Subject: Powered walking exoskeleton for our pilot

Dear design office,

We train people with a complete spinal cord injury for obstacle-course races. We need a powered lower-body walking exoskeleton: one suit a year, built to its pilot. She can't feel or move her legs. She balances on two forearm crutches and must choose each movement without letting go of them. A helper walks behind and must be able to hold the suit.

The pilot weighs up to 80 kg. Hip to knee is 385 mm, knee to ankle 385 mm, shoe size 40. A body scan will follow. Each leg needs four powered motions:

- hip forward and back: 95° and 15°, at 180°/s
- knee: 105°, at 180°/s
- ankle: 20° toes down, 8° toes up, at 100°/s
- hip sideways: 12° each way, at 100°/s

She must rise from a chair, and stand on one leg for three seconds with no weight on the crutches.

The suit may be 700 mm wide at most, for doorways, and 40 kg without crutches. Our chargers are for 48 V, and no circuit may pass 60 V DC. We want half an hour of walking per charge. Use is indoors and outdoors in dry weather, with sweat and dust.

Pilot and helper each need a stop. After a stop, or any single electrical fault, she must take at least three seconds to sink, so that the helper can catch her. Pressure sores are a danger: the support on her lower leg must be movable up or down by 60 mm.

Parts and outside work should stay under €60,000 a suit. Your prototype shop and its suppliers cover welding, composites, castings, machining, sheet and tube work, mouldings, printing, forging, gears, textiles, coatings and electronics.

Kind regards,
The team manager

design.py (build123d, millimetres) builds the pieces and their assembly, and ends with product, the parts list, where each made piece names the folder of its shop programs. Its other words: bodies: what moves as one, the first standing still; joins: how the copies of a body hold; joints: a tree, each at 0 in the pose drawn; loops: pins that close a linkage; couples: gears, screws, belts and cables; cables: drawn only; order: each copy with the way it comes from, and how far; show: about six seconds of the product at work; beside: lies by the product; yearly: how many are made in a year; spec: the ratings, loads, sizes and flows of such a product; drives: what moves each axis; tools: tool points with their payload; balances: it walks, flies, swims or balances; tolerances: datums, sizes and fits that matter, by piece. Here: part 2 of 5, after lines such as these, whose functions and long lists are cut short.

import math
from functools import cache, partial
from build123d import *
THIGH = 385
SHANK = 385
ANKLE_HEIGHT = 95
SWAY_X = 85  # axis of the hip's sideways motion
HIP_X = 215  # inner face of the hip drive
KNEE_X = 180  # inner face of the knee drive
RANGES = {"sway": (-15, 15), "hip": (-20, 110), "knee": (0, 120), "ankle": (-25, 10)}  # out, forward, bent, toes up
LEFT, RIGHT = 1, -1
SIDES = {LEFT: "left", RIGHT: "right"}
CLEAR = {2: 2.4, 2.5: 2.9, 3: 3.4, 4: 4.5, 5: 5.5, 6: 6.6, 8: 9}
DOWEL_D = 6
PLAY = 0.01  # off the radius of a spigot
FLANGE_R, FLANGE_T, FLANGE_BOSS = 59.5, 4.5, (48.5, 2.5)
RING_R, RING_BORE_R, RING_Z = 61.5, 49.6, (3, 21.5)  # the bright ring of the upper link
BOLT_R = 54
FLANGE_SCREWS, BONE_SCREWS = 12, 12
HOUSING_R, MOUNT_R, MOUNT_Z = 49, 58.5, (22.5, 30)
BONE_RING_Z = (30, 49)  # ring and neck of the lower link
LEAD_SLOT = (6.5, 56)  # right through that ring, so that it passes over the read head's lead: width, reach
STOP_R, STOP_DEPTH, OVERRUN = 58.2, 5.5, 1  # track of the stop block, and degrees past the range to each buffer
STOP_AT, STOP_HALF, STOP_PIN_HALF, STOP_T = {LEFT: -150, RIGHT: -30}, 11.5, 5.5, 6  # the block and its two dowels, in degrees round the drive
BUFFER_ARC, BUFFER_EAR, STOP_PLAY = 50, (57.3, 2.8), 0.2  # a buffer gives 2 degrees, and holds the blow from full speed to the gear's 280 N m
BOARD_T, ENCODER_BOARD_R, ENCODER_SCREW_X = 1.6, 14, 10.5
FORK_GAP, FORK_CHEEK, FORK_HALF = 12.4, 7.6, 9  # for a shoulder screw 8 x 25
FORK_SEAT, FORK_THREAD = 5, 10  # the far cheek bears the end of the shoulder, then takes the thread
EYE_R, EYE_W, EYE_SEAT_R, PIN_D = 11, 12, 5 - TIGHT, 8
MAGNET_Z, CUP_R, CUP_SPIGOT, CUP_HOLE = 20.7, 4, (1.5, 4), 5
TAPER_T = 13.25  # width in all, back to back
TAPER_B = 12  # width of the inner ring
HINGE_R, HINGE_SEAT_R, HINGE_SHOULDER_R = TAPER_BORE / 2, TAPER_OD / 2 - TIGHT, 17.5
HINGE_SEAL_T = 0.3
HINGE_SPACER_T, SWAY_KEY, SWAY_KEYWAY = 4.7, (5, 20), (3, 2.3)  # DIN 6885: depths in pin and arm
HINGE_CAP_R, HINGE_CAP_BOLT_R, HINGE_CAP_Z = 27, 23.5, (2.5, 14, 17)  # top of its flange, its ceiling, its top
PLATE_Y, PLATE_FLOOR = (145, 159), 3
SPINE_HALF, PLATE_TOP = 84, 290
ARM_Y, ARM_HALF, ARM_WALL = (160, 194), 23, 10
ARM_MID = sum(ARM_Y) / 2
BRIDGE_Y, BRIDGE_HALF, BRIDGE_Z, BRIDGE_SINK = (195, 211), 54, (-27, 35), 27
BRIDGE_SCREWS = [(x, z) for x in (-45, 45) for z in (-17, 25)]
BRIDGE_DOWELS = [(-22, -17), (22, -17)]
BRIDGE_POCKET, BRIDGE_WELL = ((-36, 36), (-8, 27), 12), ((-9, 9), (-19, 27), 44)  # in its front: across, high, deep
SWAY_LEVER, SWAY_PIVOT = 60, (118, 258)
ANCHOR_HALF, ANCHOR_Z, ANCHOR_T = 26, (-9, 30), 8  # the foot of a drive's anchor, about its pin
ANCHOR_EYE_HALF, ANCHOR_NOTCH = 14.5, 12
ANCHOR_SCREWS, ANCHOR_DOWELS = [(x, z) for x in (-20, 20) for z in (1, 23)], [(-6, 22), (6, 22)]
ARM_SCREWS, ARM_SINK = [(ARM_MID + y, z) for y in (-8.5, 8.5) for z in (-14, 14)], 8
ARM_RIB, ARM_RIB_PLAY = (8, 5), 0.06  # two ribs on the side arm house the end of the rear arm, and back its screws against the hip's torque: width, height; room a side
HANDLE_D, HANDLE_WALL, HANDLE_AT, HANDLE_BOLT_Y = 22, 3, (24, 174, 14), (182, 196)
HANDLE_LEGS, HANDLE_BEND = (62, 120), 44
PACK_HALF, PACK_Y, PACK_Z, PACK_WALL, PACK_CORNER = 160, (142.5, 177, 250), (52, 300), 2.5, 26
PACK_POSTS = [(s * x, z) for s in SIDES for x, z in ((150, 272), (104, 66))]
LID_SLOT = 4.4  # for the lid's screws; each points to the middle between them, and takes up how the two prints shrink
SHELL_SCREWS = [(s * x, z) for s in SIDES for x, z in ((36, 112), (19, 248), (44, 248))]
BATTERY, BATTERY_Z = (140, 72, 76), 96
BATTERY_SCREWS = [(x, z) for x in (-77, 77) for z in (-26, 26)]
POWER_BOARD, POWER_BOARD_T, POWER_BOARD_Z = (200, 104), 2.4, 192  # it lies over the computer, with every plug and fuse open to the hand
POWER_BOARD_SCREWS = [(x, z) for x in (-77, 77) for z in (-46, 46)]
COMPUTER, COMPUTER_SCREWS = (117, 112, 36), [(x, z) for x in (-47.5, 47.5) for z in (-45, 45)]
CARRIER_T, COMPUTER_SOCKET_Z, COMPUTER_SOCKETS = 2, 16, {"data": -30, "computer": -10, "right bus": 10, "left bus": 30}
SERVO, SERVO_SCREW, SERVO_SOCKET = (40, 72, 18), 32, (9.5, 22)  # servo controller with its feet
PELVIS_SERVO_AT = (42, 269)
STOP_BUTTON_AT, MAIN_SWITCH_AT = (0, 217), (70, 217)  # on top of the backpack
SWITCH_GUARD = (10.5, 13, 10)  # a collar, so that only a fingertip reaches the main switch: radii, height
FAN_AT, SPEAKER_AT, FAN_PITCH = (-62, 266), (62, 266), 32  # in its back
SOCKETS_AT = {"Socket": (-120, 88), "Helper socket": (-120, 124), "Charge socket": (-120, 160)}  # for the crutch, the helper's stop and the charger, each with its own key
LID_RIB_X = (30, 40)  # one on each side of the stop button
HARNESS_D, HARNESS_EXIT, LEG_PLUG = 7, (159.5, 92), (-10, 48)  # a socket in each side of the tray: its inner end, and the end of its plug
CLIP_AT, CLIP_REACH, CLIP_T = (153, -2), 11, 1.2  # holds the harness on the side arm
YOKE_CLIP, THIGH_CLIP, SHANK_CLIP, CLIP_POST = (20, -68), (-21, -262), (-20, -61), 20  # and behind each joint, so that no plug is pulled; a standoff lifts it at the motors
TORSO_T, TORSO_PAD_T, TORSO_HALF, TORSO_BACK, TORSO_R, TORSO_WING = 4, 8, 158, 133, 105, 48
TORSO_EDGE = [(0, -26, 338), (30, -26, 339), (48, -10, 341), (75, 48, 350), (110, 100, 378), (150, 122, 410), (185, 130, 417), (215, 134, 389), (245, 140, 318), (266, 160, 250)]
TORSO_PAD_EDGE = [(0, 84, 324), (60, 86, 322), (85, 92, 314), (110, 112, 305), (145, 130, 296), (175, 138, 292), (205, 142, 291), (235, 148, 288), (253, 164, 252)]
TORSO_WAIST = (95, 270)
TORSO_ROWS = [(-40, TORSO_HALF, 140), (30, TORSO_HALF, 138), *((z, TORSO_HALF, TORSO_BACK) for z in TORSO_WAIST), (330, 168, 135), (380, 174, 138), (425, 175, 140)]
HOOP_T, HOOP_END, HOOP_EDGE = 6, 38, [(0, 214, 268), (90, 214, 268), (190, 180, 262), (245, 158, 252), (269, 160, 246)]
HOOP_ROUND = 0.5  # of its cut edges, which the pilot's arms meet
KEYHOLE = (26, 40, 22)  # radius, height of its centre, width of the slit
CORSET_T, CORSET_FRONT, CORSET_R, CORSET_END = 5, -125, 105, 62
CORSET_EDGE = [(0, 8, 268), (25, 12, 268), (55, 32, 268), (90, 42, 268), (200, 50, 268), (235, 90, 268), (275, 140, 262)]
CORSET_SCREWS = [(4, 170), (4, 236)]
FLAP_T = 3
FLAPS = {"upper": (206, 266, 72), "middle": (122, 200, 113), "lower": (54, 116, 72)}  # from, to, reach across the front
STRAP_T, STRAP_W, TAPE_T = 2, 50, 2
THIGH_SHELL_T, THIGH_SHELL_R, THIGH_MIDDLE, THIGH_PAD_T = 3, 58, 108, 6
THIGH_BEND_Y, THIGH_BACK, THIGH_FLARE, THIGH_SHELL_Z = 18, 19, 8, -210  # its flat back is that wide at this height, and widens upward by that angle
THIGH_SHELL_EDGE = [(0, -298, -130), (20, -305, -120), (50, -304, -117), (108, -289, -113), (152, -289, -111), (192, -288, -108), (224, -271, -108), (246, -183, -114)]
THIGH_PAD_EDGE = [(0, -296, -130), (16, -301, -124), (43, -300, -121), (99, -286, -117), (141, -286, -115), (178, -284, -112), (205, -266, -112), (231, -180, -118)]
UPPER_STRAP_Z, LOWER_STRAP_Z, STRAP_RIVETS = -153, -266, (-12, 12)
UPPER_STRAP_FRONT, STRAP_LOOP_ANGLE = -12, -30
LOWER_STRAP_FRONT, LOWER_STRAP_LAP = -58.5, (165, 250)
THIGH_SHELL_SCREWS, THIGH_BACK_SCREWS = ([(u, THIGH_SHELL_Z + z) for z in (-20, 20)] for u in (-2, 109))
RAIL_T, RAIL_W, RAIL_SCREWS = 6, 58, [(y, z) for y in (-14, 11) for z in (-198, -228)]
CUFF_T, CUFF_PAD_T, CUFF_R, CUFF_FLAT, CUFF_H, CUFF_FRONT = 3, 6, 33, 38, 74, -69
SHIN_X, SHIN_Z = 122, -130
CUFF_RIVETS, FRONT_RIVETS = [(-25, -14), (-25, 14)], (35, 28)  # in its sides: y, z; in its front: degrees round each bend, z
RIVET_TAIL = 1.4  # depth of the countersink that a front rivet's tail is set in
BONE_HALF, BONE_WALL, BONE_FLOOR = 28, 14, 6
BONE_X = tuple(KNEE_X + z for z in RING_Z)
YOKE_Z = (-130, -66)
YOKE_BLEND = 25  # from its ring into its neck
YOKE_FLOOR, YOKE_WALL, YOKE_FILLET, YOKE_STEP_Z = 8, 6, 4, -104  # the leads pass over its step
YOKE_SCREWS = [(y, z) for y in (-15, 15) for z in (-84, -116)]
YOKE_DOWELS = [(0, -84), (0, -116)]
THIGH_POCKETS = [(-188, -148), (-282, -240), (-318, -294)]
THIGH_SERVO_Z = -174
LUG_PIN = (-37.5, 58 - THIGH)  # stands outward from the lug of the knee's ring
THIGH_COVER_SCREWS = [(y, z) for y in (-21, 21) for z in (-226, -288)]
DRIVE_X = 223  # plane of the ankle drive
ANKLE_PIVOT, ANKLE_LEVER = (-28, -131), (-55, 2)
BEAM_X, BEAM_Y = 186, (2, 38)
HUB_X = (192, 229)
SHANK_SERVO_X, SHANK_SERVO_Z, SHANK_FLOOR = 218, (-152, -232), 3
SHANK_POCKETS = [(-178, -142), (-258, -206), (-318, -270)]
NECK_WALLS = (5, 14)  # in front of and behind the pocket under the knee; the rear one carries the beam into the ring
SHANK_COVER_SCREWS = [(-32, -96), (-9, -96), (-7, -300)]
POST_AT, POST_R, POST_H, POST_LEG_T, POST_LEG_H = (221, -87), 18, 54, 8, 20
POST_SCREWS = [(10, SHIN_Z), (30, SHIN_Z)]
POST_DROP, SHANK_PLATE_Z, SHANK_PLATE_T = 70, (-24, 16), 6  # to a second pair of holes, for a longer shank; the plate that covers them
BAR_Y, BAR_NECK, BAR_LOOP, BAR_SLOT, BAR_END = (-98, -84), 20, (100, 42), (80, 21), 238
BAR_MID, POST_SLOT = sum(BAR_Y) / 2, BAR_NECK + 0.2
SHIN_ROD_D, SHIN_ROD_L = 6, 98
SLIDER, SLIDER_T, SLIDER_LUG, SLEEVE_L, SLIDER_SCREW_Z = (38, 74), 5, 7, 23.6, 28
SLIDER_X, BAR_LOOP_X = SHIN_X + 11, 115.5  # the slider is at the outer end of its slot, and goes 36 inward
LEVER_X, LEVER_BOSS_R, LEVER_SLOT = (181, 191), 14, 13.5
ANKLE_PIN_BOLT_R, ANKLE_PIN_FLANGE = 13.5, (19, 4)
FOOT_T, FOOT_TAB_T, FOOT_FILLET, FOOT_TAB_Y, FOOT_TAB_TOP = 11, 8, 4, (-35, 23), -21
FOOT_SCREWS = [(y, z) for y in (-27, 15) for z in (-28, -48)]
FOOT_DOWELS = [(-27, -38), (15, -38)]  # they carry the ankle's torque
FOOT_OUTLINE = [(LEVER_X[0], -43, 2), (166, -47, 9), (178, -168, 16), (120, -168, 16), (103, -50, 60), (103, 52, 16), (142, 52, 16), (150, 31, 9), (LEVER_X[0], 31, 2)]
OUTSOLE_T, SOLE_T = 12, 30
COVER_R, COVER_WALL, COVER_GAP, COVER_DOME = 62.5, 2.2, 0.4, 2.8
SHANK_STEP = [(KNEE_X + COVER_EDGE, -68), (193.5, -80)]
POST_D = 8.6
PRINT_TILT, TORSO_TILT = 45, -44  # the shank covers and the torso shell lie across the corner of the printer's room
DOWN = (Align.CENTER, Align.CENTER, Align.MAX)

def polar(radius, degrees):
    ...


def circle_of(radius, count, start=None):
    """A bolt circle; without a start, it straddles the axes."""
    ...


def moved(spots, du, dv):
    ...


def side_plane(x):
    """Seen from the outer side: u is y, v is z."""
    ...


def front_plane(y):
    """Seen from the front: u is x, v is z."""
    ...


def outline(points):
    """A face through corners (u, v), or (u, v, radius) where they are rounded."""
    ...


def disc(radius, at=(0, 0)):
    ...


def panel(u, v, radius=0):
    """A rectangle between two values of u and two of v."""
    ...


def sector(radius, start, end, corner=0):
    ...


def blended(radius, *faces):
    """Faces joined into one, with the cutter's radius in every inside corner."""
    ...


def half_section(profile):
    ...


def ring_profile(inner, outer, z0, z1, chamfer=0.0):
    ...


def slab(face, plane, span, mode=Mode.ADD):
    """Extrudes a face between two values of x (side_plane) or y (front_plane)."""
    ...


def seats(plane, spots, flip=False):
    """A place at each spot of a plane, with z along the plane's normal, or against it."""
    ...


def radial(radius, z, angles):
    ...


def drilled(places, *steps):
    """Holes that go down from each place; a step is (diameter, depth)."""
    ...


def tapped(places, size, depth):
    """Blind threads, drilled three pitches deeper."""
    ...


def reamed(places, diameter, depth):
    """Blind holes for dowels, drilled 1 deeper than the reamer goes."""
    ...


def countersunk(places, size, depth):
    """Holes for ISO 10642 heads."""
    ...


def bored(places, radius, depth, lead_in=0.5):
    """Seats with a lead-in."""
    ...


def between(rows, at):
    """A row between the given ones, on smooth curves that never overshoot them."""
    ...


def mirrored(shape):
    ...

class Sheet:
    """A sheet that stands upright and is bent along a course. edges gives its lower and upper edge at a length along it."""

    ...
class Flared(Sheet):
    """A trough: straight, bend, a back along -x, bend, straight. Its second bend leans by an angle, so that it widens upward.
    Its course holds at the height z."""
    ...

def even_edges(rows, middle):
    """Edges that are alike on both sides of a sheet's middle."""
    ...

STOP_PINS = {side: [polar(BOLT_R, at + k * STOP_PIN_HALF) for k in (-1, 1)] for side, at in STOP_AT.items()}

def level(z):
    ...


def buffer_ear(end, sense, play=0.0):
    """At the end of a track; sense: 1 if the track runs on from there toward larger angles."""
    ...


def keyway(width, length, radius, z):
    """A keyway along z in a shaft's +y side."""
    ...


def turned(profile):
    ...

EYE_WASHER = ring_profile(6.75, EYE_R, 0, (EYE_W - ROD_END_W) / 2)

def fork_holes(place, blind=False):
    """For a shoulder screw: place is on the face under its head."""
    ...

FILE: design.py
def make_eye_washer():  # one on each side of the rod end takes the screw's torque, so that the push tube can't turn
    return turned(EYE_WASHER)


# ================================================================ hinges: z = 0 is the face that the nut bears on
PIN_END, PIN_NUT_THREAD, PIN_NUT = 9, (17, 1, 10.1), (28, 7.6)
PIN_THREAD = [(HINGE_R, -2), (7.7, -2), (7.7, -0.4), (HINGE_R, -0.4), (HINGE_R, PIN_END, 0.6), (CUP_SPIGOT[0], PIN_END), (CUP_SPIGOT[0], PIN_END - CUP_HOLE), (0, PIN_END - CUP_HOLE)]  # M17 x 1
SWAY_NUT_Y, ANKLE_NUT_X = BRIDGE_Y[1], HUB_X[1]
SWAY_GRIP, ANKLE_GRIP = 2 * (SWAY_NUT_Y - ARM_MID), ANKLE_NUT_X - LEVER_X[0]
SWAY_HEAD_Y, HINGE_DEPTH = SWAY_NUT_Y - SWAY_GRIP, HINGE_SEAL_T + TAPER_T
SWAY_PIN = [(0, -SWAY_GRIP - 3), (12, -SWAY_GRIP - 3, 0.5), (12, -SWAY_GRIP), (HINGE_R, -SWAY_GRIP), *PIN_THREAD]
ANKLE_PIN = [(0, -ANKLE_GRIP - ANKLE_PIN_FLANGE[1]), (ANKLE_PIN_FLANGE[0], -ANKLE_GRIP - ANKLE_PIN_FLANGE[1], 0.5), (ANKLE_PIN_FLANGE[0], -ANKLE_GRIP), (HINGE_R, -ANKLE_GRIP), *PIN_THREAD]
# The spacers are faced to suit the measured bearings, so that the tight nut leaves them without play.
HINGE_SPACER = ring_profile(HINGE_R + 0.05, 11.2, 0, HINGE_SPACER_T)
ANKLE_SPACER_L = ANKLE_NUT_X - LEVER_X[1] - 2 * (HINGE_SEAL_T + TAPER_B)
ANKLE_SPACER = ring_profile(HINGE_R + 0.05, 11.2, 0, ANKLE_SPACER_L)
HINGE_CAP = [(19.1, 0.6), (19.1, -2), (19.95, -2, 0.3), (19.95, 0), (HINGE_CAP_R, 0), (HINGE_CAP_R, HINGE_CAP_Z[0], 0.5), (17, HINGE_CAP_Z[0]), (17, HINGE_CAP_Z[2], 1), (4.05, HINGE_CAP_Z[2]), (4.05, HINGE_CAP_Z[1]), (15, HINGE_CAP_Z[1]), (15, 0.6)]
HINGE_CAP_SCREWS = circle_of(HINGE_CAP_BOLT_R, 3, -90)


def make_sway_pin():  # keyed to the rear arm, which holds it while its nut is tightened and turns its magnet
    with BuildPart() as pin:
        revolve(half_section(SWAY_PIN), Axis.Z)
        extrude(keyway(*SWAY_KEY, HINGE_R, -SWAY_GRIP / 2), amount=SWAY_KEYWAY[0], mode=Mode.SUBTRACT)
    return pin.part


def make_ankle_pin():
    with BuildPart() as pin:
        revolve(half_section(ANKLE_PIN), Axis.Z)
        countersunk(seats(level(ANKLE_PIN[0][1]), circle_of(ANKLE_PIN_BOLT_R, 4), flip=True), 4, ANKLE_PIN_FLANGE[1])
    return pin.part


def make_hinge_spacer():
    return turned(HINGE_SPACER)


def make_ankle_spacer():
    return turned(ANKLE_SPACER)


def make_hinge_cap():  # covers the nut, and carries the joint's encoder 1 over the magnet on the pin
    with BuildPart() as cap:
        revolve(half_section(HINGE_CAP), Axis.Z)
        drilled(seats(level(HINGE_CAP_Z[0]), HINGE_CAP_SCREWS), (CLEAR[2.5], 3))
    return cap.part


# ================================================================ pelvis
SWAY_SPOTS = [(-SWAY_X, 0), (SWAY_X, 0)]
PELVIS_SERVO_SCREWS = [(s * PELVIS_SERVO_AT[0] + k * SERVO_SCREW, PELVIS_SERVO_AT[1]) for s in SIDES for k in (-1, 1)]
PLATE_POCKETS = [BRIDGE_POCKET[:2], ((-29, 29), (44, 128)), ((43, 70), (44, 128)), ((-70, -43), (44, 128)), ((3, 70), (134, 238)), ((-70, -3), (134, 238))]


def at_anchors(spots):
    return [spot for s in SIDES for spot in moved(spots, s * SWAY_PIVOT[0], SWAY_PIVOT[1])]


def fork_room():
    """Round the far cheek of a drive's fork, about its pin."""
    return panel((-ANCHOR_NOTCH, ANCHOR_NOTCH), (-20, ANCHOR_NOTCH), 6.5)


def make_back_plate():
    tip, under = SWAY_PIVOT[0] + ANCHOR_HALF, SWAY_PIVOT[1] + ANCHOR_Z[0]
    half = [(SWAY_X + 27, -27, 26), (SWAY_X + 27, 28, 20), (SPINE_HALF, 44, 12), (SPINE_HALF, under, 7), (tip, under, 3), (tip, PLATE_TOP, 6)]
    back = front_plane(PLATE_Y[1])
    with BuildPart() as plate:
        slab(outline(half + [(-x, z, r) for x, z, r in reversed(half)]), front_plane, PLATE_Y)
        for across, high in PLATE_POCKETS:
            slab(panel(across, high, 7), front_plane, (PLATE_Y[0] + PLATE_FLOOR, PLATE_Y[1]), Mode.SUBTRACT)
        for spot in at_anchors([(0, 0)]):
            slab(Pos(*spot) * fork_room(), front_plane, (PLATE_Y[1] - 5, PLATE_Y[1]), Mode.SUBTRACT)
        bored(seats(front_plane(PLATE_Y[0]), SWAY_SPOTS), HINGE_SEAT_R, SWAY_HEAD_Y + HINGE_DEPTH - PLATE_Y[0])
        drilled(seats(back, SWAY_SPOTS, flip=True), (2 * HINGE_SHOULDER_R, 14))
        drilled(seats(back, BRIDGE_SCREWS + at_anchors(ANCHOR_SCREWS), flip=True), (6, 14))
        drilled(seats(back, BRIDGE_DOWELS + at_anchors(ANCHOR_DOWELS), flip=True), (DOWEL_D - 0.02, 14))
        drilled(seats(back, SHELL_SCREWS, flip=True), (5, 14))
        tapped(seats(back, moved(BATTERY_SCREWS, 0, BATTERY_Z), flip=True), 4, 9)
        tapped(seats(back, moved(POWER_BOARD_SCREWS, 0, POWER_BOARD_Z) + PELVIS_SERVO_SCREWS, flip=True), 3, 8)
    return plate.part


def make_hinge_bridge():  # carries the rear bearings and the handles
    middle = panel((-BRIDGE_HALF, BRIDGE_HALF), BRIDGE_Z, 6)
    back = front_plane(BRIDGE_Y[1])
    handles = [(s * HANDLE_AT[0], HANDLE_AT[2]) for s in SIDES]
    with BuildPart() as bridge:
        slab(outline([(s * x, z, r) for s in SIDES for x, z, r in [(SWAY_X + 27, BRIDGE_Z[0], 26), (SWAY_X + 27, 27, 24), (BRIDGE_HALF + 6, BRIDGE_Z[1], 20)][::s]]), front_plane, BRIDGE_Y)
        slab(middle, front_plane, (PLATE_Y[1], BRIDGE_Y[0]))
        for across, high, deep in (BRIDGE_POCKET, BRIDGE_WELL):
            slab(panel(across, high, 8.5), front_plane, (PLATE_Y[1], PLATE_Y[1] + deep), Mode.SUBTRACT)
        bored(seats(back, SWAY_SPOTS, flip=True), HINGE_SEAT_R, HINGE_DEPTH)
        drilled(seats(back, SWAY_SPOTS, flip=True), (2 * HINGE_SHOULDER_R, BRIDGE_Y[1] - BRIDGE_Y[0]))
        for x, z in SWAY_SPOTS:
            tapped(seats(back, moved(HINGE_CAP_SCREWS, x, z), flip=True), 2.5, 7)
        drilled(seats(back, BRIDGE_SCREWS, flip=True), (11, BRIDGE_SINK), (CLEAR[6], BRIDGE_Y[1] - PLATE_Y[1]))
        reamed(seats(front_plane(PLATE_Y[1]), BRIDGE_DOWELS), DOWEL_D + 0.02, 11)
        bored(seats(back, handles, flip=True), HANDLE_D / 2 + 0.1, BRIDGE_Y[1] - HANDLE_AT[1])
        bolts = [(x, y) for x, _ in handles for y in HANDLE_BOLT_Y]  # right through each tube
        drilled(seats(level(BRIDGE_Z[1]), bolts), (5.2, BRIDGE_Z[1] - HANDLE_AT[2]))
        tapped(seats(level(HANDLE_AT[2]), bolts), 5, 21)
    return bridge.part


def make_drive_anchor():  # about the upper pin of a sideways drive
    foot, eye = (PLATE_Y[1], PLATE_Y[1] + ANCHOR_T), (ARM_MID - EYE_W / 2, ARM_MID + EYE_W / 2)
    with BuildPart() as anchor:
        slab(panel((-ANCHOR_HALF, ANCHOR_HALF), ANCHOR_Z, 3), front_plane, foot)
        slab(panel((-ANCHOR_EYE_HALF, ANCHOR_EYE_HALF), ANCHOR_Z), front_plane, (foot[1], eye[1]))
        slab(fork_room(), front_plane, (foot[0], eye[0]), Mode.SUBTRACT)
        bored(seats(front_plane(eye[1]), [(0, 0)], flip=True), EYE_SEAT_R, EYE_W, 0.3)
        drilled(seats(front_plane(foot[0]), ANCHOR_SCREWS), (CLEAR[6], ANCHOR_T))
        reamed(seats(front_plane(foot[0]), ANCHOR_DOWELS), DOWEL_D + 0.02, 11)
    return anchor.part


def rear_arm_blank():
    end, rod_x, head_y = HIP_X + RING_Z[0], SWAY_X + SWAY_LEVER, ARM_MID + FORK_GAP / 2 + FORK_CHEEK
    back = front_plane(ARM_Y[1])
    with BuildPart() as arm:
        slab(outline([(SWAY_X - ARM_HALF, -ARM_HALF, ARM_HALF - 1), (end, -ARM_HALF), (end, ARM_HALF), (SWAY_X - ARM_HALF, ARM_HALF, ARM_HALF - 1)]), front_plane, ARM_Y)
        slab(disc(FORK_HALF, (rod_x, 0)), front_plane, (ARM_MID - FORK_GAP / 2 - FORK_SEAT - FORK_THREAD, ARM_Y[0]))
        for across in ((101, 119), (171, 193)):
            slab(panel(across, (ARM_WALL - ARM_HALF, ARM_HALF - ARM_WALL), 6.5), front_plane, (ARM_Y[0] + ARM_WALL, ARM_Y[1]), Mode.SUBTRACT)
        extrude(level(-ARM_HALF) * panel((rod_x - 20, rod_x + 20), (ARM_MID - FORK_GAP / 2, ARM_MID + FORK_GAP / 2), 4.5), amount=2 * ARM_HALF, mode=Mode.SUBTRACT)
        bored(seats(back, [(SWAY_X, 0)], flip=True), HINGE_R + PLAY, ARM_Y[1] - ARM_Y[0])
        drilled(seats(back, [(rod_x, 0)], flip=True), (14, ARM_Y[1] - head_y))
        fork_holes(seats(front_plane(head_y), [(rod_x, 0)], flip=True)[0])
        tapped(seats(side_plane(end), ARM_SCREWS), 8, 17)
        drilled(seats(side_plane(end), [(ARM_MID, 0)]), (DOWEL_D - 0.02, 10))
    return arm.part


def make_rear_arm():
    with BuildPart() as arm:
        add(rear_arm_blank())
        slab(panel((SWAY_X - SWAY_KEY[0] / 2, SWAY_X + SWAY_KEY[0] / 2), (0, HINGE_R + SWAY_KEYWAY[1])), front_plane, ARM_Y, Mode.SUBTRACT)
    return arm.part


def track_ends(axis):
    """Of the track at the left hip or knee: the stop block's way, and a buffer at each end."""
    turns = sorted(angle * (1 if axis == "knee" else -1) for angle in RANGES[axis])
    return [STOP_AT[LEFT] + turn + way * (STOP_HALF + OVERRUN + BUFFER_ARC) for turn, way in zip(turns, (-1, 1))]


def link_ring(x, z, axis):
    """Cuts the seat for a drive's output flange, and the track in which its stop block runs."""
    inner, outer = side_plane(x + RING_Z[0]), side_plane(x + RING_Z[1])
    drilled(seats(inner, [(0, z)], flip=True), (2 * FLANGE_R, FLANGE_T - RING_Z[0]), (2 * RING_BORE_R, RING_Z[1]))
    tapped(seats(side_plane(x + FLANGE_T), moved(circle_of(BOLT_R, FLANGE_SCREWS), 0, z), flip=True), 4, 7)
    start, end = track_ends(axis)
    for face in (sector(STOP_R, start, end, BUFFER_EAR[1]), buffer_ear(start, 1), buffer_ear(end, -1)):
        extrude(outer * Pos(0, z) * face, amount=STOP_DEPTH, dir=(-1, 0, 0), mode=Mode.SUBTRACT)


@cache
def make_left_side_arm():
    span = tuple(HIP_X + z for z in RING_Z)
    lug = outline([(-20, 50), (-14, RING_R + 8, 4), (26, RING_R + 8, 4), (40, 40)])
    ribs = (ARM_Y[0] - ARM_RIB[0], ARM_Y[0] - ARM_RIB_PLAY), (ARM_Y[1] + ARM_RIB_PLAY, ARM_Y[1] + ARM_RIB[0])
    with BuildPart() as arm:
        slab(blended(9, disc(RING_R), panel((0, ribs[1][1]), (-ARM_HALF, ARM_HALF)), lug), side_plane, span)
        for across in ribs:
            slab(panel(across, (-ARM_HALF, ARM_HALF)), side_plane, (span[0] - ARM_RIB[1], span[0]))
        link_ring(HIP_X, 0, "hip")
        drilled(seats(side_plane(span[1]), ARM_SCREWS), (14, ARM_SINK), (CLEAR[8], 19))
        drilled(seats(side_plane(span[1]), [(ARM_MID, 0)]), (DOWEL_D + 0.02, 19))
        tapped(seats(side_plane(span[1]), [CLIP_AT]), 4, 9)
    return arm.part


def make_right_side_arm():
    return mirrored(make_left_side_arm())


def make_handle():  # for the helper: it starts along y and bends toward x
    with BuildPart() as handle:
        with BuildLine() as course:
            FilletPolyline((0, 0), (0, HANDLE_LEGS[0] + HANDLE_BEND), (HANDLE_LEGS[1] + HANDLE_BEND, HANDLE_LEGS[0] + HANDLE_BEND), radius=HANDLE_BEND)
        with BuildSketch(Plane.XZ):
            Circle(HANDLE_D / 2)
            Circle(HANDLE_D / 2 - HANDLE_WALL, mode=Mode.SUBTRACT)
        sweep(path=course.line)
        drilled(seats(level(HANDLE_D / 2), [(0, y - HANDLE_AT[1]) for y in HANDLE_BOLT_Y]), (5.2, HANDLE_D))
    return handle.part


def pack_outline(inset=0.0):
    return panel((inset - PACK_HALF, PACK_HALF - inset), (PACK_Z[0] + inset, PACK_Z[1] - inset), PACK_CORNER - inset)


def pack_openings():
    """Cuts the ways for the push tubes, half in the tray and half in the lid."""
    for s in SIDES:
        extrude(level(PACK_Z[0] - 1) * panel(sorted((s * 124, s * 153)), (ARM_MID - 12, ARM_MID + 12), 8), amount=22, mode=Mode.SUBTRACT)


HARNESS_EXITS = [seats(side_plane(s * PACK_HALF), [HARNESS_EXIT], flip=s == RIGHT)[0] for s in SIDES]


def make_backpack_tray():
    with BuildPart() as tray:
        slab(pack_outline(), front_plane, PACK_Y[:2])
        slab(pack_outline(PACK_WALL), front_plane, (PLATE_Y[0], PACK_Y[1]), Mode.SUBTRACT)
        slab(panel((-SPINE_HALF - 1, SPINE_HALF + 1), (PACK_Z[0] - 1, PACK_Z[0] + 5)), front_plane, (PLATE_Y[0], PACK_Y[1]), Mode.SUBTRACT)
        pack_openings()
        drilled(HARNESS_EXITS, (20.3, PACK_WALL))
        shell_back = TORSO_BACK + TORSO_T / 2
        for spot in SHELL_SCREWS:
            slab(disc(11, spot), front_plane, (shell_back + HOOP_T * (spot in HOOP_SCREWS), PACK_Y[0]))
        drilled(seats(front_plane(shell_back), SHELL_SCREWS), (CLEAR[5], 11))
        for spot in PACK_POSTS:
            slab(disc(POST_D / 2, spot), front_plane, (PLATE_Y[0], PACK_Y[1] + COVER_GAP))
        drilled(seats(front_plane(PACK_Y[1] + COVER_GAP), PACK_POSTS, flip=True), (4, 8))
    return tray.part


def make_backpack_lid():
    back, start = front_plane(PACK_Y[2]), PACK_Y[1] + COVER_GAP
    with BuildPart() as room:
        slab(pack_outline(PACK_WALL), front_plane, (start, PACK_Y[2] - PACK_WALL))
        fillet(room.edges().group_by(Axis.Y)[-1], 11 - PACK_WALL)
    with BuildPart() as lid:
        slab(pack_outline(), front_plane, (start, PACK_Y[2]))
        fillet(lid.edges().group_by(Axis.Y)[-1], 11)
        add(room.part, mode=Mode.SUBTRACT)
        slab(panel((-SPINE_HALF, SPINE_HALF), (PACK_Z[0], PACK_Z[0] + PACK_WALL)), front_plane, (PLATE_Y[1] + 0.5, start))
        roof, rest = PACK_Z[1] - PACK_WALL, PLATE_TOP + 0.2  # two ribs reach onto the back plate, and take a blow on the stop button
        rib = outline([(PLATE_Y[0] + 2, rest + 2), (PLATE_Y[0] + 6, rest), (start, rest), (start + 22, roof - 16), (PACK_Y[2] - 2, roof - 16), (PACK_Y[2] - 2, roof + 0.5, 9),
                       (start, roof + 0.5), (start, roof - COVER_GAP), (PLATE_Y[0] + 6, roof - COVER_GAP), (PLATE_Y[0] + 2, roof - 2)])
        for s in SIDES:
            slab(rib, side_plane, [s * x for x in LID_RIB_X])
        extrude(level(roof) * panel((-LID_RIB_X[0], LID_RIB_X[0]), (start, PACK_Y[2] - 5)), amount=-PACK_WALL)
        for spot in PACK_POSTS:
            slab(disc(6, spot), front_plane, (start, PACK_Y[2] - 2))
        drilled(seats(back, PACK_POSTS, flip=True), (7, PACK_Y[2] - start - PACK_WALL))
        middle = sum(z for _, z in PACK_POSTS) / len(PACK_POSTS)
        with BuildSketch(front_plane(start + PACK_WALL)):
            for x, z in PACK_POSTS:
                with Locations((x, z)):
                    SlotOverall(LID_SLOT, CLEAR[3], rotation=math.degrees(math.atan2(z - middle, x)))
        extrude(amount=PACK_WALL, mode=Mode.SUBTRACT)
        pack_openings()
        drilled(seats(level(PACK_Z[1]), [STOP_BUTTON_AT]), (22.3, 2 * PACK_WALL))
        drilled(seats(level(PACK_Z[1]), [MAIN_SWITCH_AT]), (16.2, 3))
        extrude(level(PACK_Z[1]) * (disc(SWITCH_GUARD[1], MAIN_SWITCH_AT) - disc(SWITCH_GUARD[0], MAIN_SWITCH_AT)), amount=SWITCH_GUARD[2])
        drilled(seats(back, SOCKETS_AT.values(), flip=True), (16.2, 3))
        drilled(seats(back, moved(circle_of(FAN_PITCH / math.sqrt(2), 4), *FAN_AT), flip=True), (CLEAR[3], 3))
        drilled(seats(back, moved([(0, 0)] + circle_of(5, 6) + circle_of(10, 12), *SPEAKER_AT), flip=True), (2.5, 3))
        with BuildSketch(back):  # vents: over the fan, and low down for the air to come in
            with Locations(FAN_AT):
                with GridLocations(0, 5.5, 1, 5):
                    SlotOverall(27, 3)
            with Locations((0, 92)):
                with GridLocations(62, 8, 2, 6):
                    SlotOverall(54, 3)
        extrude(amount=PACK_WALL, mode=Mode.SUBTRACT)
    return lid.part


def make_computer_carrier():
    with BuildPart() as carrier:
        with BuildSketch():
            RectangleRounded(*(2 * v + 12 for v in POWER_BOARD_SCREWS[-1]), 5)
            RectangleRounded(76, 76, 10, mode=Mode.SUBTRACT)
            with Locations(*POWER_BOARD_SCREWS, *COMPUTER_SCREWS):
                Circle(CLEAR[3] / 2, mode=Mode.SUBTRACT)
        extrude(amount=CARRIER_T)
    return carrier.part


def circuit_board(size, holes, hole, thickness=BOARD_T):
    with BuildPart() as board:
        with BuildSketch():
            Rectangle(*size)
            with Locations(*holes):
                Circle(hole / 2, mode=Mode.SUBTRACT)
        extrude(amount=thickness)
    return board.part


def make_power_board():
    return circuit_board(POWER_BOARD, POWER_BOARD_SCREWS, 3.2, POWER_BOARD_T)


# ================================================================ torso shell and corset
def torso_sheet(inset, thickness, wing, rows):
    radius = TORSO_R - inset
    course = [wing, (radius, 90), 2 * (TORSO_HALF - TORSO_R), (radius, 90), wing]
    return Sheet((TORSO_HALF - inset, TORSO_BACK - TORSO_R - wing), 90, course, thickness, even_edges(rows, wing + radius * math.pi / 2 + TORSO_HALF - TORSO_R))


def corset_sheet(outset, thickness, course, edges):
    """A layer that starts on the right wing of the shell and runs round the front."""
    return Sheet((-CORSET_HALF - outset, TORSO_BACK - TORSO_R), -90, course, thickness, edges)


CORSET_HALF = TORSO_HALF + (TORSO_T + CORSET_T) / 2
CORSET_SIDE, CORSET_FLAT = TORSO_BACK - TORSO_R - CORSET_FRONT - CORSET_R, 2 * (CORSET_HALF - CORSET_R)
TORSO_SHELL = torso_sheet(0, TORSO_T, TORSO_WING, TORSO_EDGE)
TORSO_PAD = torso_sheet((TORSO_T + TORSO_PAD_T) / 2, TORSO_PAD_T, TORSO_WING - 4, TORSO_PAD_EDGE)

HOOP_R, HOOP_X = TORSO_R + (TORSO_T + HOOP_T) / 2, CORSET_HALF + (CORSET_T + HOOP_T) / 2
TORSO_HOOP = Sheet((HOOP_X, TORSO_BACK - TORSO_R - HOOP_END), 90, [HOOP_END, (HOOP_R, 90), 2 * (HOOP_X - HOOP_R), (HOOP_R, 90), HOOP_END], HOOP_T,
                   even_edges(HOOP_EDGE, HOOP_END + HOOP_R * math.pi / 2 + HOOP_X - HOOP_R))
HOOP_SCREWS = [(x, z) for x, z in SHELL_SCREWS if z > HOOP_EDGE[0][1]]
CORSET = corset_sheet(0, CORSET_T, [CORSET_SIDE, (CORSET_R, 90), CORSET_FLAT, (CORSET_R, CORSET_END), 6], even_edges(CORSET_EDGE, CORSET_SIDE + CORSET_R * math.pi / 2 + CORSET_FLAT / 2))
CORSET_TAB = Sheet((CORSET_HALF, TORSO_BACK - TORSO_R), -90, [CORSET_SIDE, (CORSET_R, -14), 6], CORSET_T, (78, 264))
FLAP_OUT = (CORSET_T + FLAP_T) / 2
CORSET_FLAPS = {name: Sheet((-CORSET_HALF - FLAP_OUT, CORSET_FRONT + CORSET_R + 4), -90, [4, (CORSET_R + FLAP_OUT, 90), reach], FLAP_T, (low, high)) for name, (low, high, reach) in FLAPS.items()}


def sheet_part(sheet, *holes):
    """holes: (places, diameter), right through it."""
    with BuildPart() as part:
        sheet.form()
        for places, diameter in holes:
            drilled([place * Pos(0, 0, 1) for place in places], (diameter, sheet.thickness + 2))
    return part.part


def wing_seats(side, x):
    return seats(side_plane(side * x), CORSET_SCREWS, flip=side == RIGHT)


def keyhole_outline():  # frees the tail bone
    radius, z, slit = KEYHOLE
    return blended(14, disc(radius, (0, z)), panel((-slit / 2, slit / 2), (-60, z)))


def torso_section(z):
    half, back = between(TORSO_ROWS, z)
    wing = TORSO_WING + 10 + back - TORSO_BACK
    return level(z) * Sheet((half, back - TORSO_R - wing), 90, [wing, (TORSO_R, 90), 2 * (half - TORSO_R), (TORSO_R, 90), wing], TORSO_T, None).plan()


def make_torso_shell():
    with BuildPart() as shell:
        extrude(torso_section(TORSO_WAIST[0]), amount=TORSO_WAIST[1] - TORSO_WAIST[0], dir=(0, 0, 1))
        for low, high in ((TORSO_ROWS[0][0], TORSO_WAIST[0]), (TORSO_WAIST[1], TORSO_ROWS[-1][0])):
            loft([torso_section(low + (high - low) * k / 8) for k in range(9)])
        TORSO_SHELL.trim(30)
        slab(keyhole_outline(), front_plane, (TORSO_BACK - TORSO_T, PLATE_Y[0]), Mode.SUBTRACT)
        drilled(seats(front_plane(TORSO_BACK - TORSO_T / 2), SHELL_SCREWS), (CLEAR[5], TORSO_T))
        for s in SIDES:
            drilled(wing_seats(s, TORSO_HALF + TORSO_T / 2), (CLEAR[4], TORSO_T))
    return tilted(shell.part, TORSO_TILT)


def make_torso_hoop():  # carries the corset's pull to the back plate
    wings = ((wing_seats(s, HOOP_X + HOOP_T / 2), 4) for s in SIDES)
    with BuildPart() as hoop:
        add(sheet_part(TORSO_HOOP, (seats(front_plane(TORSO_BACK + TORSO_T / 2), HOOP_SCREWS), CLEAR[5]), *wings))
        cut_faces = hoop.faces().filter_by(GeomType.BSPLINE) + hoop.faces().group_by(Axis.Y)[0]
        fillet(cut_faces.edges(), HOOP_ROUND)
    return hoop.part


def make_torso_pad():  # the screws point away from the pilot, and their heads stay sunk in it when it is pressed to half
    wings = ((wing_seats(s, TORSO_HALF - TORSO_T / 2), 14) for s in SIDES)
    return sheet_part(TORSO_PAD, (seats(front_plane(TORSO_BACK - TORSO_T / 2 - TORSO_PAD_T), SHELL_SCREWS), 16), *wings)


def make_corset():
    return sheet_part(CORSET, (wing_seats(RIGHT, CORSET_HALF + CORSET_T / 2), CLEAR[4]))


def make_corset_tab():
    return sheet_part(CORSET_TAB, (wing_seats(LEFT, CORSET_HALF + CORSET_T / 2), CLEAR[4]))


def make_corset_upper_flap():
    return sheet_part(CORSET_FLAPS["upper"])


def make_corset_middle_flap():
    return sheet_part(CORSET_FLAPS["middle"])


def make_corset_lower_flap():
    return sheet_part(CORSET_FLAPS["lower"])


# ================================================================ thigh
THIGH_SERVO_SCREWS = [(0, THIGH_SERVO_Z + k * SERVO_SCREW) for k in (-1, 1)]


def bone_ring(x, stop_pins):
    """Cuts the seat for a drive's gear housing."""
    inner, outer = (side_plane(x + z) for z in BONE_RING_Z)
    thick, (wide, reach) = BONE_RING_Z[1] - BONE_RING_Z[0], LEAD_SLOT
    bored(seats(inner, [(0, 0)], flip=True), HOUSING_R + PLAY, thick)
    slab(panel((-wide / 2, wide / 2), (-reach, 0), 3), side_plane, [x + z for z in BONE_RING_Z], Mode.SUBTRACT)
    drilled(seats(outer, circle_of(BOLT_R, BONE_SCREWS)), (CLEAR[4], thick))
    drilled(seats(outer, stop_pins), (DOWEL_D + 0.02, thick))


def make_hip_yoke():  # sets the hip drive out from the thigh bone
    ring, across = tuple(HIP_X + z for z in BONE_RING_Z), (-BONE_HALF, BONE_HALF)
    floor = BONE_X[1] + YOKE_FLOOR
    side = outline([(BONE_X[1], YOKE_Z[0]), (BONE_X[1], YOKE_Z[1]), (ring[0], YOKE_Z[1], YOKE_FILLET), (ring[0], MOUNT_R + 1), (ring[1], MOUNT_R + 1), (ring[1], YOKE_STEP_Z), (ring[0], YOKE_STEP_Z), (ring[0], YOKE_Z[0])])
    with BuildPart() as yoke:
        slab(blended(YOKE_BLEND, disc(MOUNT_R), panel(across, (YOKE_Z[0], 0), 6)), side_plane, (BONE_X[1], ring[1]))
        slab(side, front_plane, (-COVER_R, COVER_R), Mode.INTERSECT)
        slab(panel((YOKE_WALL - BONE_HALF, BONE_HALF - YOKE_WALL), (YOKE_Z[0] + YOKE_WALL, YOKE_Z[1] - 11), 8.5), side_plane, (floor, ring[1]), Mode.SUBTRACT)
        bone_ring(HIP_X, STOP_PINS[LEFT] + STOP_PINS[RIGHT])
        drilled(seats(side_plane(floor), YOKE_SCREWS), (CLEAR[6], YOKE_FLOOR))
        drilled(seats(side_plane(floor), YOKE_DOWELS), (DOWEL_D + 0.02, YOKE_FLOOR))
        tapped(seats(side_plane(ring[1]), [(s * YOKE_CLIP[0], YOKE_CLIP[1]) for s in SIDES]), 4, 10)
    return yoke.part


@cache
def make_left_thigh_bone():
    outer = side_plane(BONE_X[1])
    lug = Pos(0, -THIGH) * outline([(-48, 30), (-43, RING_R + 4, 4), (0, RING_R + 4), (0, 30)])
    with BuildPart() as bone:
        slab(blended(9, disc(RING_R, (0, -THIGH)), panel((-BONE_HALF, BONE_HALF), (-THIGH, YOKE_Z[1]), 6), lug), side_plane, BONE_X)
        link_ring(KNEE_X, -THIGH, "knee")
        for along in THIGH_POCKETS:
            slab(panel((BONE_WALL - BONE_HALF, BONE_HALF - BONE_WALL), along, 7), side_plane, (BONE_X[0] + BONE_FLOOR, BONE_X[1]), Mode.SUBTRACT)
        tapped(seats(outer, YOKE_SCREWS), 6, 13)
        reamed(seats(outer, YOKE_DOWELS), DOWEL_D - 0.02, 12)
        tapped(seats(outer, THIGH_SERVO_SCREWS + THIGH_COVER_SCREWS), 3, 8)
        tapped(seats(outer, [THIGH_CLIP]), 4, 9)
        reamed(seats(outer, [LUG_PIN]), DOWEL_D - 0.02, 11)
        tapped(seats(side_plane(BONE_X[0]), RAIL_SCREWS, flip=True), 5, 12)
    return bone.part


def make_right_thigh_bone():
    return mirrored(make_left_thigh_bone())


# The layers round the thigh are drawn about the axis of the shell's outer bend.
STRAP_R, BAND_R = THIGH_SHELL_R + (THIGH_SHELL_T + STRAP_T) / 2, THIGH_SHELL_R + (THIGH_SHELL_T + RAIL_T) / 2
THIGH_INSIDE_R, THIGH_PAD_R, STRAP_TAB_R = THIGH_SHELL_R - THIGH_SHELL_T / 2, THIGH_SHELL_R - (THIGH_SHELL_T + THIGH_PAD_T) / 2, STRAP_R + STRAP_T + TAPE_T
THIGH_BEND_X = BONE_X[0] - RAIL_T / 2 - BAND_R
WEBBING, TAPE_EDGES = (-STRAP_W / 2, STRAP_W / 2), (2 - STRAP_W / 2, STRAP_W / 2 - 2)


def thigh_trough(radius, thickness, inset, rows):
    lead = 2 * THIGH_BEND_Y - inset
    return Flared(THIGH_FLARE, THIGH_SHELL_Z, (radius, THIGH_BEND_Y - lead), 90, [lead, (radius, 90), THIGH_BACK, (radius, 90), 9 - inset], thickness, lambda along: between(rows, along))


def strap_back(z):
    """The straight of a strap behind the shell. Straps are drawn upright, and lie on the leaning side by their upper edge"""
    return THIGH_BACK + (z + STRAP_W / 2 - THIGH_SHELL_Z) * math.tan(math.radians(THIGH_FLARE)) + 0.5


def front_layer(radius, angle, way, rest, thickness, edges):
    """Starts with a short straight at that angle on the outer front of the thigh. way: 1 bends to the left; rest: straights and [degrees]."""
    heading = angle + 90 * way
    start = Vector(0, UPPER_STRAP_FRONT) + Vector(*polar(radius, angle)) - Vector(*polar(3, heading))
    return Sheet(tuple(start)[:2], heading, [3, *((radius, way * leg[0]) if isinstance(leg, list) else leg for leg in rest)], thickness, edges)


def lower_strap():
    """From the front of the cover round the thigh, the shell and the cover, and over its own start."""
    inner, over = -strap_back(LOWER_STRAP_Z), LOWER_STRAP_FRONT - STRAP_T - TAPE_T
    end, start = (x - THIGH_BEND_X for x in LOWER_STRAP_LAP)
    course = [start - inner, (STRAP_R, -90), THIGH_BEND_Y - STRAP_R - LOWER_STRAP_FRONT, (STRAP_R, -90), -inner, (STRAP_R, -11.7), 144, (22, -78.3)]
    corner = Sheet((start, LOWER_STRAP_FRONT), 180, course, STRAP_T, WEBBING).at(math.inf)
    return Sheet((start, LOWER_STRAP_FRONT), 180, [*course, corner.Y - 30 - over, (30, -90), corner.X - 30 - end], STRAP_T, WEBBING)


THIGH_SHELL = thigh_trough(THIGH_SHELL_R, THIGH_SHELL_T, 0, THIGH_SHELL_EDGE)
THIGH_PAD = thigh_trough(THIGH_PAD_R, THIGH_PAD_T, 4, THIGH_PAD_EDGE)
THIGH_BAND = Sheet((BAND_R, -23), 90, [23 + THIGH_BEND_Y, (BAND_R, 90), 24], RAIL_T, (THIGH_SHELL_Z - RAIL_W / 2, THIGH_SHELL_Z + RAIL_W / 2))
UPPER_BACK, UPPER_SIDE = strap_back(UPPER_STRAP_Z), THIGH_BEND_Y - UPPER_STRAP_FRONT
UPPER_STRAP = front_layer(STRAP_R, -25, 1, [[25], UPPER_SIDE, [90], UPPER_BACK, [90], UPPER_SIDE, [90], UPPER_BACK, [55], 3], STRAP_T, WEBBING)
STRAP_TAB = front_layer(STRAP_TAB_R, -39.5, -1, [[50.5], UPPER_BACK, [56], 36], STRAP_T, lambda along: between([(0, *TAPE_EDGES), (130, *TAPE_EDGES), (158, -8, 8), (200, -8, 8)], along))
UPPER_TAPE = front_layer((STRAP_R + STRAP_TAB_R) / 2, -48, -1, [[42], UPPER_BACK, [30]], TAPE_T, TAPE_EDGES)
LOWER_STRAP = lower_strap()


def shell_screws(radius):
    """The shell's screws in its side and its back, at that radius and facing the thigh."""
    return seats(side_plane(radius), THIGH_SHELL_SCREWS, flip=True), seats(front_plane(THIGH_BEND_Y + radius), moved(THIGH_BACK_SCREWS, -THIGH_BEND_X, 0))


def upper_rivets(radius, z=UPPER_STRAP_Z):
    return seats(side_plane(radius), [(5, z + step) for step in STRAP_RIVETS], flip=True)


def lower_rivets(radius, z=LOWER_STRAP_Z):
    return seats(front_plane(THIGH_BEND_Y + radius), [(-4.5, z + step) for step in STRAP_RIVETS])


@cache
def make_left_thigh_bracket():  # it runs on round the back of the shell, and bears the thigh
    with BuildPart() as bracket:
        THIGH_BAND.form()
        countersunk(seats(side_plane(BAND_R - RAIL_T / 2), RAIL_SCREWS, flip=True), 5, RAIL_T)
        for places in shell_screws(BAND_R - RAIL_T / 2):
            drilled(places, (5, RAIL_T))
    return bracket.part


def make_right_thigh_bracket():
    return mirrored(make_left_thigh_bracket())


def thigh_layer(sheet, inside, screw_hole, rivet_hole):
    return sheet_part(sheet, *((places, screw_hole) for places in shell_screws(inside)), (upper_rivets(inside) + lower_rivets(inside), rivet_hole))


@cache
def make_left_thigh_shell():
    return thigh_layer(THIGH_SHELL, THIGH_INSIDE_R, CLEAR[5], 4.1)


def make_right_thigh_shell():
    return mirrored(make_left_thigh_shell())


@cache
def make_left_thigh_pad():  # the heads of screws and rivets lie sunk in it
    return thigh_layer(THIGH_PAD, THIGH_INSIDE_R - THIGH_PAD_T, 11, 8)


def make_right_thigh_pad():
    return mirrored(make_left_thigh_pad())


def make_upper_thigh_strap():  # one end carries the loop, the other is free
    return sheet_part(UPPER_STRAP, (upper_rivets(STRAP_R - STRAP_T / 2, 0), 4.1))


def make_strap_tab():  # it runs on from the loop, and closes on the strap's free end
    return sheet_part(STRAP_TAB)


def make_lower_thigh_strap():
    return sheet_part(LOWER_STRAP, (lower_rivets(STRAP_R - STRAP_T / 2, 0), 4.1))


# ================================================================ shank
SHANK_SERVO_Y = sum(BEAM_Y) / 2
SHANK_SERVO_SCREWS = [(SHANK_SERVO_Y, z + k * SERVO_SCREW) for z in SHANK_SERVO_Z for k in (-1, 1)]
SHANK_WALL_X = SHANK_STEP[1][0] + COVER_WALL
HEAD_Z = (-108, -84)
ANKLE_BEND_Z = -325


def shank_beam(top):
    return outline([(BEAM_Y[0], top, 4), (BEAM_Y[0], ANKLE_BEND_Z, 30), (-14, -SHANK), (20, -SHANK), (BEAM_Y[1], ANKLE_BEND_Z, 30), (BEAM_Y[1], top, 4)])


@cache
def make_left_shank_bone():
    ring = tuple(KNEE_X + z for z in BONE_RING_Z)
    front = ANKLE_PIVOT[0] - EYE_R
    beam, hub = shank_beam(HEAD_Z[1]), disc(HINGE_CAP_R, (0, -SHANK))
    head = outline([(front, HEAD_Z[1], 4), (front, HEAD_Z[0], 4), (BEAM_Y[0] + 8, HEAD_Z[0]), (BEAM_Y[0] + 8, HEAD_Z[1])])
    tab = outline([(BEAM_Y[0] + 5, -284), (-13, -294, 4), (-13, -306, 4), (BEAM_Y[0] + 5, -316)])
    neck = panel((front, BEAM_Y[1]), (HEAD_Z[0], 0))
    eye = outline([(front, HEAD_Z[1]), (front, ANKLE_PIVOT[1] - EYE_R, EYE_R - 0.5), (front + 2 * EYE_R, ANKLE_PIVOT[1] - EYE_R, EYE_R - 0.5), (front + 2 * EYE_R, HEAD_Z[1])])
    whole = blended(7, disc(MOUNT_R), neck, eye, beam, tab, hub)
    with BuildPart() as bone:
        slab(whole, side_plane, (BEAM_X, HUB_X[1]))
        stock = panel((-70, 70), (-420, 70))
        # the steps of the inner side, from the strip that shows to the eye of the ankle drive
        for keep, depth in ((beam & panel((-70, 70), (-SHANK + HINGE_CAP_R + 4, 0)), HUB_X[0]), (blended(7, beam, hub), SHANK_WALL_X), (blended(7, beam, hub, head, tab), ring[0]),
                            (stock - panel((-70, front + 2 * EYE_R + 9), (-150, HEAD_Z[0])), DRIVE_X - EYE_W / 2)):
            slab(stock - keep, side_plane, (BEAM_X, depth), Mode.SUBTRACT)
        # the outer side is lower under the servo controllers
        slab(panel((-15, 70), (-SHANK + 32, HEAD_Z[0] - 4)), side_plane, (SHANK_SERVO_X, HUB_X[1]), Mode.SUBTRACT)
        bone_ring(KNEE_X, STOP_PINS[LEFT])
        for along in SHANK_POCKETS:
            slab(panel((BEAM_Y[0] + 4, BEAM_Y[1] - 4), along, 7), side_plane, (BEAM_X + SHANK_FLOOR, SHANK_SERVO_X), Mode.SUBTRACT)
        slab(panel((front + NECK_WALLS[0], BEAM_Y[1] - NECK_WALLS[1]), (HEAD_Z[0] + 5, -66), 7), side_plane, (ring[0] + 4, HUB_X[1]), Mode.SUBTRACT)
        outer = side_plane(HUB_X[1])
        bored(seats(outer, [ANKLE_PIVOT]), EYE_SEAT_R, EYE_W, 0.3)
        bored(seats(outer, [(0, -SHANK)]), HINGE_SEAT_R, HINGE_DEPTH)
        bored(seats(side_plane(HUB_X[0]), [(0, -SHANK)], flip=True), HINGE_SEAT_R, LEVER_X[1] + HINGE_DEPTH - HUB_X[0])
        drilled(seats(outer, [(0, -SHANK)]), (2 * HINGE_SHOULDER_R, 40))
        tapped(seats(outer, moved(HINGE_CAP_SCREWS, 0, -SHANK)), 2.5, 7)
        tapped(seats(side_plane(SHANK_SERVO_X), SHANK_SERVO_SCREWS), 3, 8)
        tapped(seats(outer, [SHANK_CLIP]), 4, 10)
        tapped(seats(side_plane(SHANK_WALL_X), SHANK_COVER_SCREWS, flip=True), 3, 8)
        tapped(seats(side_plane(BEAM_X), POST_SCREWS + moved(POST_SCREWS, 0, -POST_DROP), flip=True), 5, 12)
    return bone.part


def make_right_shank_bone():
    return mirrored(make_left_shank_bone())


def make_shank_plate():  # about the middle between its screws
    with BuildPart() as plate:
        with BuildSketch():
            add(panel([y - SHANK_SERVO_Y for y in BEAM_Y], SHANK_PLATE_Z, 3))
            with Locations(*moved(POST_SCREWS, -SHANK_SERVO_Y, -SHIN_Z)):
                Circle(CLEAR[5] / 2, mode=Mode.SUBTRACT)
        extrude(amount=SHANK_PLATE_T)
    return plate.part


def shin_post_blank():  # about its own mid height
    inner, back = BEAM_X - POST_LEG_T, POST_AT[1] + POST_R
    arm = outline([(BEAM_X, BEAM_Y[1], 2), (inner, BEAM_Y[1], 2), (inner, BAR_Y[1], 6), (POST_AT[0], BAR_Y[1]), (POST_AT[0], back), (BEAM_X, back)])
    with BuildPart() as blank:
        extrude(level(-POST_LEG_H / 2) * blended(6.5, arm, disc(POST_R, POST_AT)), amount=POST_LEG_H, dir=(0, 0, 1))
        with Locations(POST_AT):
            Cylinder(POST_R, POST_H)
    return blank.part


def make_shin_post():
    inner = BEAM_X - POST_LEG_T
    with BuildPart() as post:
        add(shin_post_blank())
        slab(panel((inner, POST_AT[0] + POST_R), (-POST_SLOT / 2, POST_SLOT / 2)), front_plane, (POST_AT[1] - POST_R, BAR_Y[1]), Mode.SUBTRACT)
        drilled(seats(level(POST_H / 2), [(POST_AT[0], BAR_MID)]), (6.1, POST_H))
        countersunk(seats(side_plane(inner), moved(POST_SCREWS, 0, -SHIN_Z), flip=True), 5, POST_LEG_T)
    return post.part


def make_shin_bar():  # about its own mid height
    with BuildSketch() as loop:
        with Locations((BAR_LOOP_X, 0)):
            SlotOverall(*BAR_LOOP)
    with BuildPart() as bar:
        slab(blended(12, loop.face(), panel((BAR_LOOP_X, BAR_END), (-BAR_NECK / 2, BAR_NECK / 2), 2)), front_plane, BAR_Y)
        with BuildSketch(front_plane(BAR_Y[1])):
            with Locations((BAR_LOOP_X, 0)):
                SlotOverall(*BAR_SLOT)
        extrude(amount=BAR_Y[1] - BAR_Y[0], mode=Mode.SUBTRACT)
        for s in SIDES:  # the wide mouths take the ball of the lock pin
            bored(seats(level(s * BAR_NECK / 2), [(POST_AT[0], BAR_MID)], flip=s == RIGHT), 3.05, BAR_NECK / 2, 2)
        drilled(seats(side_plane(BAR_LOOP_X - BAR_LOOP[0] / 2), [(BAR_MID, 0)], flip=True), (SHIN_ROD_D - 0.02, SHIN_ROD_L))
    return bar.part


SLIDER_SCREWS = [(0, -SLIDER_SCREW_Z), (0, SLIDER_SCREW_Z)]
SHIN_SLEEVE = ring_profile(SHIN_ROD_D / 2 + 0.05, 7, -SLEEVE_L / 2, SLEEVE_L / 2, 0.8)


def make_shin_slider():  # about its own middle
    face = CUFF_FRONT - SLIDER_T
    with BuildPart() as slider:
        with BuildSketch(front_plane(CUFF_FRONT)):
            SlotOverall(SLIDER[1], SLIDER[0], rotation=90)
        extrude(amount=SLIDER_T)
        for s in SIDES:
            slab(panel(sorted((s * (SLIDER[0] / 2 - SLIDER_LUG), s * SLIDER[0] / 2)), (-8.5, 8.5), 2), front_plane, (BAR_Y[0], face))
        drilled(seats(side_plane(SLIDER[0] / 2), [(BAR_MID, 0)]), (SHIN_ROD_D + 0.1, SLIDER[0]))
        for spot in SLIDER_SCREWS:
            slab(disc(8, spot), front_plane, (face - 4, face))
        drilled(seats(front_plane(face - 4), SLIDER_SCREWS), (4, SLIDER_T + 4))
    return slider.part


def make_shin_sleeve():  # its set screw locks the cuff on the rod
    with BuildPart() as sleeve:
        revolve(half_section(SHIN_SLEEVE), Axis.Z)
        drilled(radial(7, 0, [-90]), (4, 6))
    return sleeve.part


def cuff_sheet(inset, thickness, side_length, height):
    radius = CUFF_R - inset
    start = (-CUFF_FLAT / 2 - radius, CUFF_FRONT + CUFF_T / 2 + CUFF_R + side_length)
    return Sheet(start, -90, [side_length, (radius, 90), CUFF_FLAT, (radius, 90), side_length], thickness, (-height / 2, height / 2))


SHIN_CUFF = cuff_sheet(0, CUFF_T, 36, CUFF_H)
SHIN_PAD = cuff_sheet((CUFF_T + CUFF_PAD_T) / 2, CUFF_PAD_T, 34, CUFF_H - 2)
CALF_R, CALF_BEND = CUFF_FLAT / 2 + CUFF_R + (CUFF_T + STRAP_T) / 2, 41
# Past the cam of its buckle it is folded back, with 120 to let out: it closes round a calf of up to 450.
CALF_STRAP = Sheet((CALF_R, -33), 90, [33, (CALF_BEND, 90), 2 * (CALF_R - CALF_BEND), (CALF_BEND, 90), 11, (5, -90), 2, (5, -90), 14, (CALF_BEND, -90), 42], STRAP_T, (-19, 19))
CUFF_SIDE = CALF_R - STRAP_T / 2


def cuff_rivets(side, out):
    """In one side of the cuff, that far outside it: for the strap on the outer side, for its buckle on the inner."""
    return seats(side_plane(side * (CUFF_SIDE + out)), CUFF_RIVETS, flip=side == RIGHT)


def front_rivets():
    angle, z = FRONT_RIVETS
    bend = lambda s: Pos(s * CUFF_FLAT / 2, CUFF_FRONT + CUFF_T / 2 + CUFF_R)
    return [bend(s) * radial(CUFF_R + CUFF_T / 2, k * z, [s * angle - 90])[0] for s in SIDES for k in (-1, 1)]


def make_shin_cuff():  # its screws and the tails of its front rivets lie flush, under the pad
    with BuildPart() as cuff:
        add(sheet_part(SHIN_CUFF, (cuff_rivets(LEFT, 0) + cuff_rivets(RIGHT, 0), 3.1), (front_rivets(), 4.1)))
        countersunk(seats(front_plane(CUFF_FRONT + CUFF_T), moved(SLIDER_SCREWS, SLIDER_X - SHIN_X, 0), flip=True), 4, CUFF_T)
        with Locations(*(place * Pos(0, 0, RIVET_TAIL - CUFF_T) for place in front_rivets())):
            Cone(2.05 + CUFF_T, 2.05, CUFF_T, align=DOWN, mode=Mode.SUBTRACT)
    return cuff.part


def make_shin_pad():  # whole over the shin; at its sides the rivets of the strap lie sunk in it
    return sheet_part(SHIN_PAD, (cuff_rivets(LEFT, -CUFF_T) + cuff_rivets(RIGHT, -CUFF_T), 7))


def make_calf_strap():
    return sheet_part(CALF_STRAP, (cuff_rivets(LEFT, STRAP_T), 3.1))


# ================================================================ foot
ROD_HEAD_X = DRIVE_X + FORK_GAP / 2 + FORK_CHEEK
FOOT_TOP = SOLE_T - ANKLE_HEIGHT


@cache
def make_left_ankle_lever():
    y, z = ANKLE_LEVER
    with BuildSketch() as boss:
        with BuildLine():
            CenterArc((y, z), LEVER_BOSS_R, 0, 360)
            CenterArc((y + 17, z), 9, 0, 360)
        make_hull()
    with BuildPart() as lever:
        plate = outline([(y - 16, z + 16, 15), (y - 16, z - 16, 15), (FOOT_TAB_Y[0], -24, 12), (FOOT_TAB_Y[0], -55, 6), (FOOT_TAB_Y[1], -55, 6), (FOOT_TAB_Y[1], 22, 21), (-23, 22, 20)])
        slab(plate, side_plane, LEVER_X)
        slab(boss.face(), side_plane, (LEVER_X[0], ROD_HEAD_X))
        slab(panel((y - 20, y + LEVER_SLOT), (-30, 30)), side_plane, (DRIVE_X - FORK_GAP / 2, DRIVE_X + FORK_GAP / 2), Mode.SUBTRACT)
        inner, thick = side_plane(LEVER_X[0]), LEVER_X[1] - LEVER_X[0]
        bored(seats(inner, [(0, 0)], flip=True), HINGE_R + PLAY, thick)
        drilled(seats(inner, circle_of(ANKLE_PIN_BOLT_R, 4), flip=True), (4, thick))
        drilled(seats(inner, FOOT_SCREWS, flip=True), (CLEAR[5], thick))
        drilled(seats(inner, FOOT_DOWELS, flip=True), (DOWEL_D - 0.02, thick))
        fork_holes(seats(side_plane(ROD_HEAD_X), [ANKLE_LEVER])[0], blind=True)
    return lever.part


def make_right_ankle_lever():
    return mirrored(make_left_ankle_lever())


def footplate_sole():
    return outline(FOOT_OUTLINE)
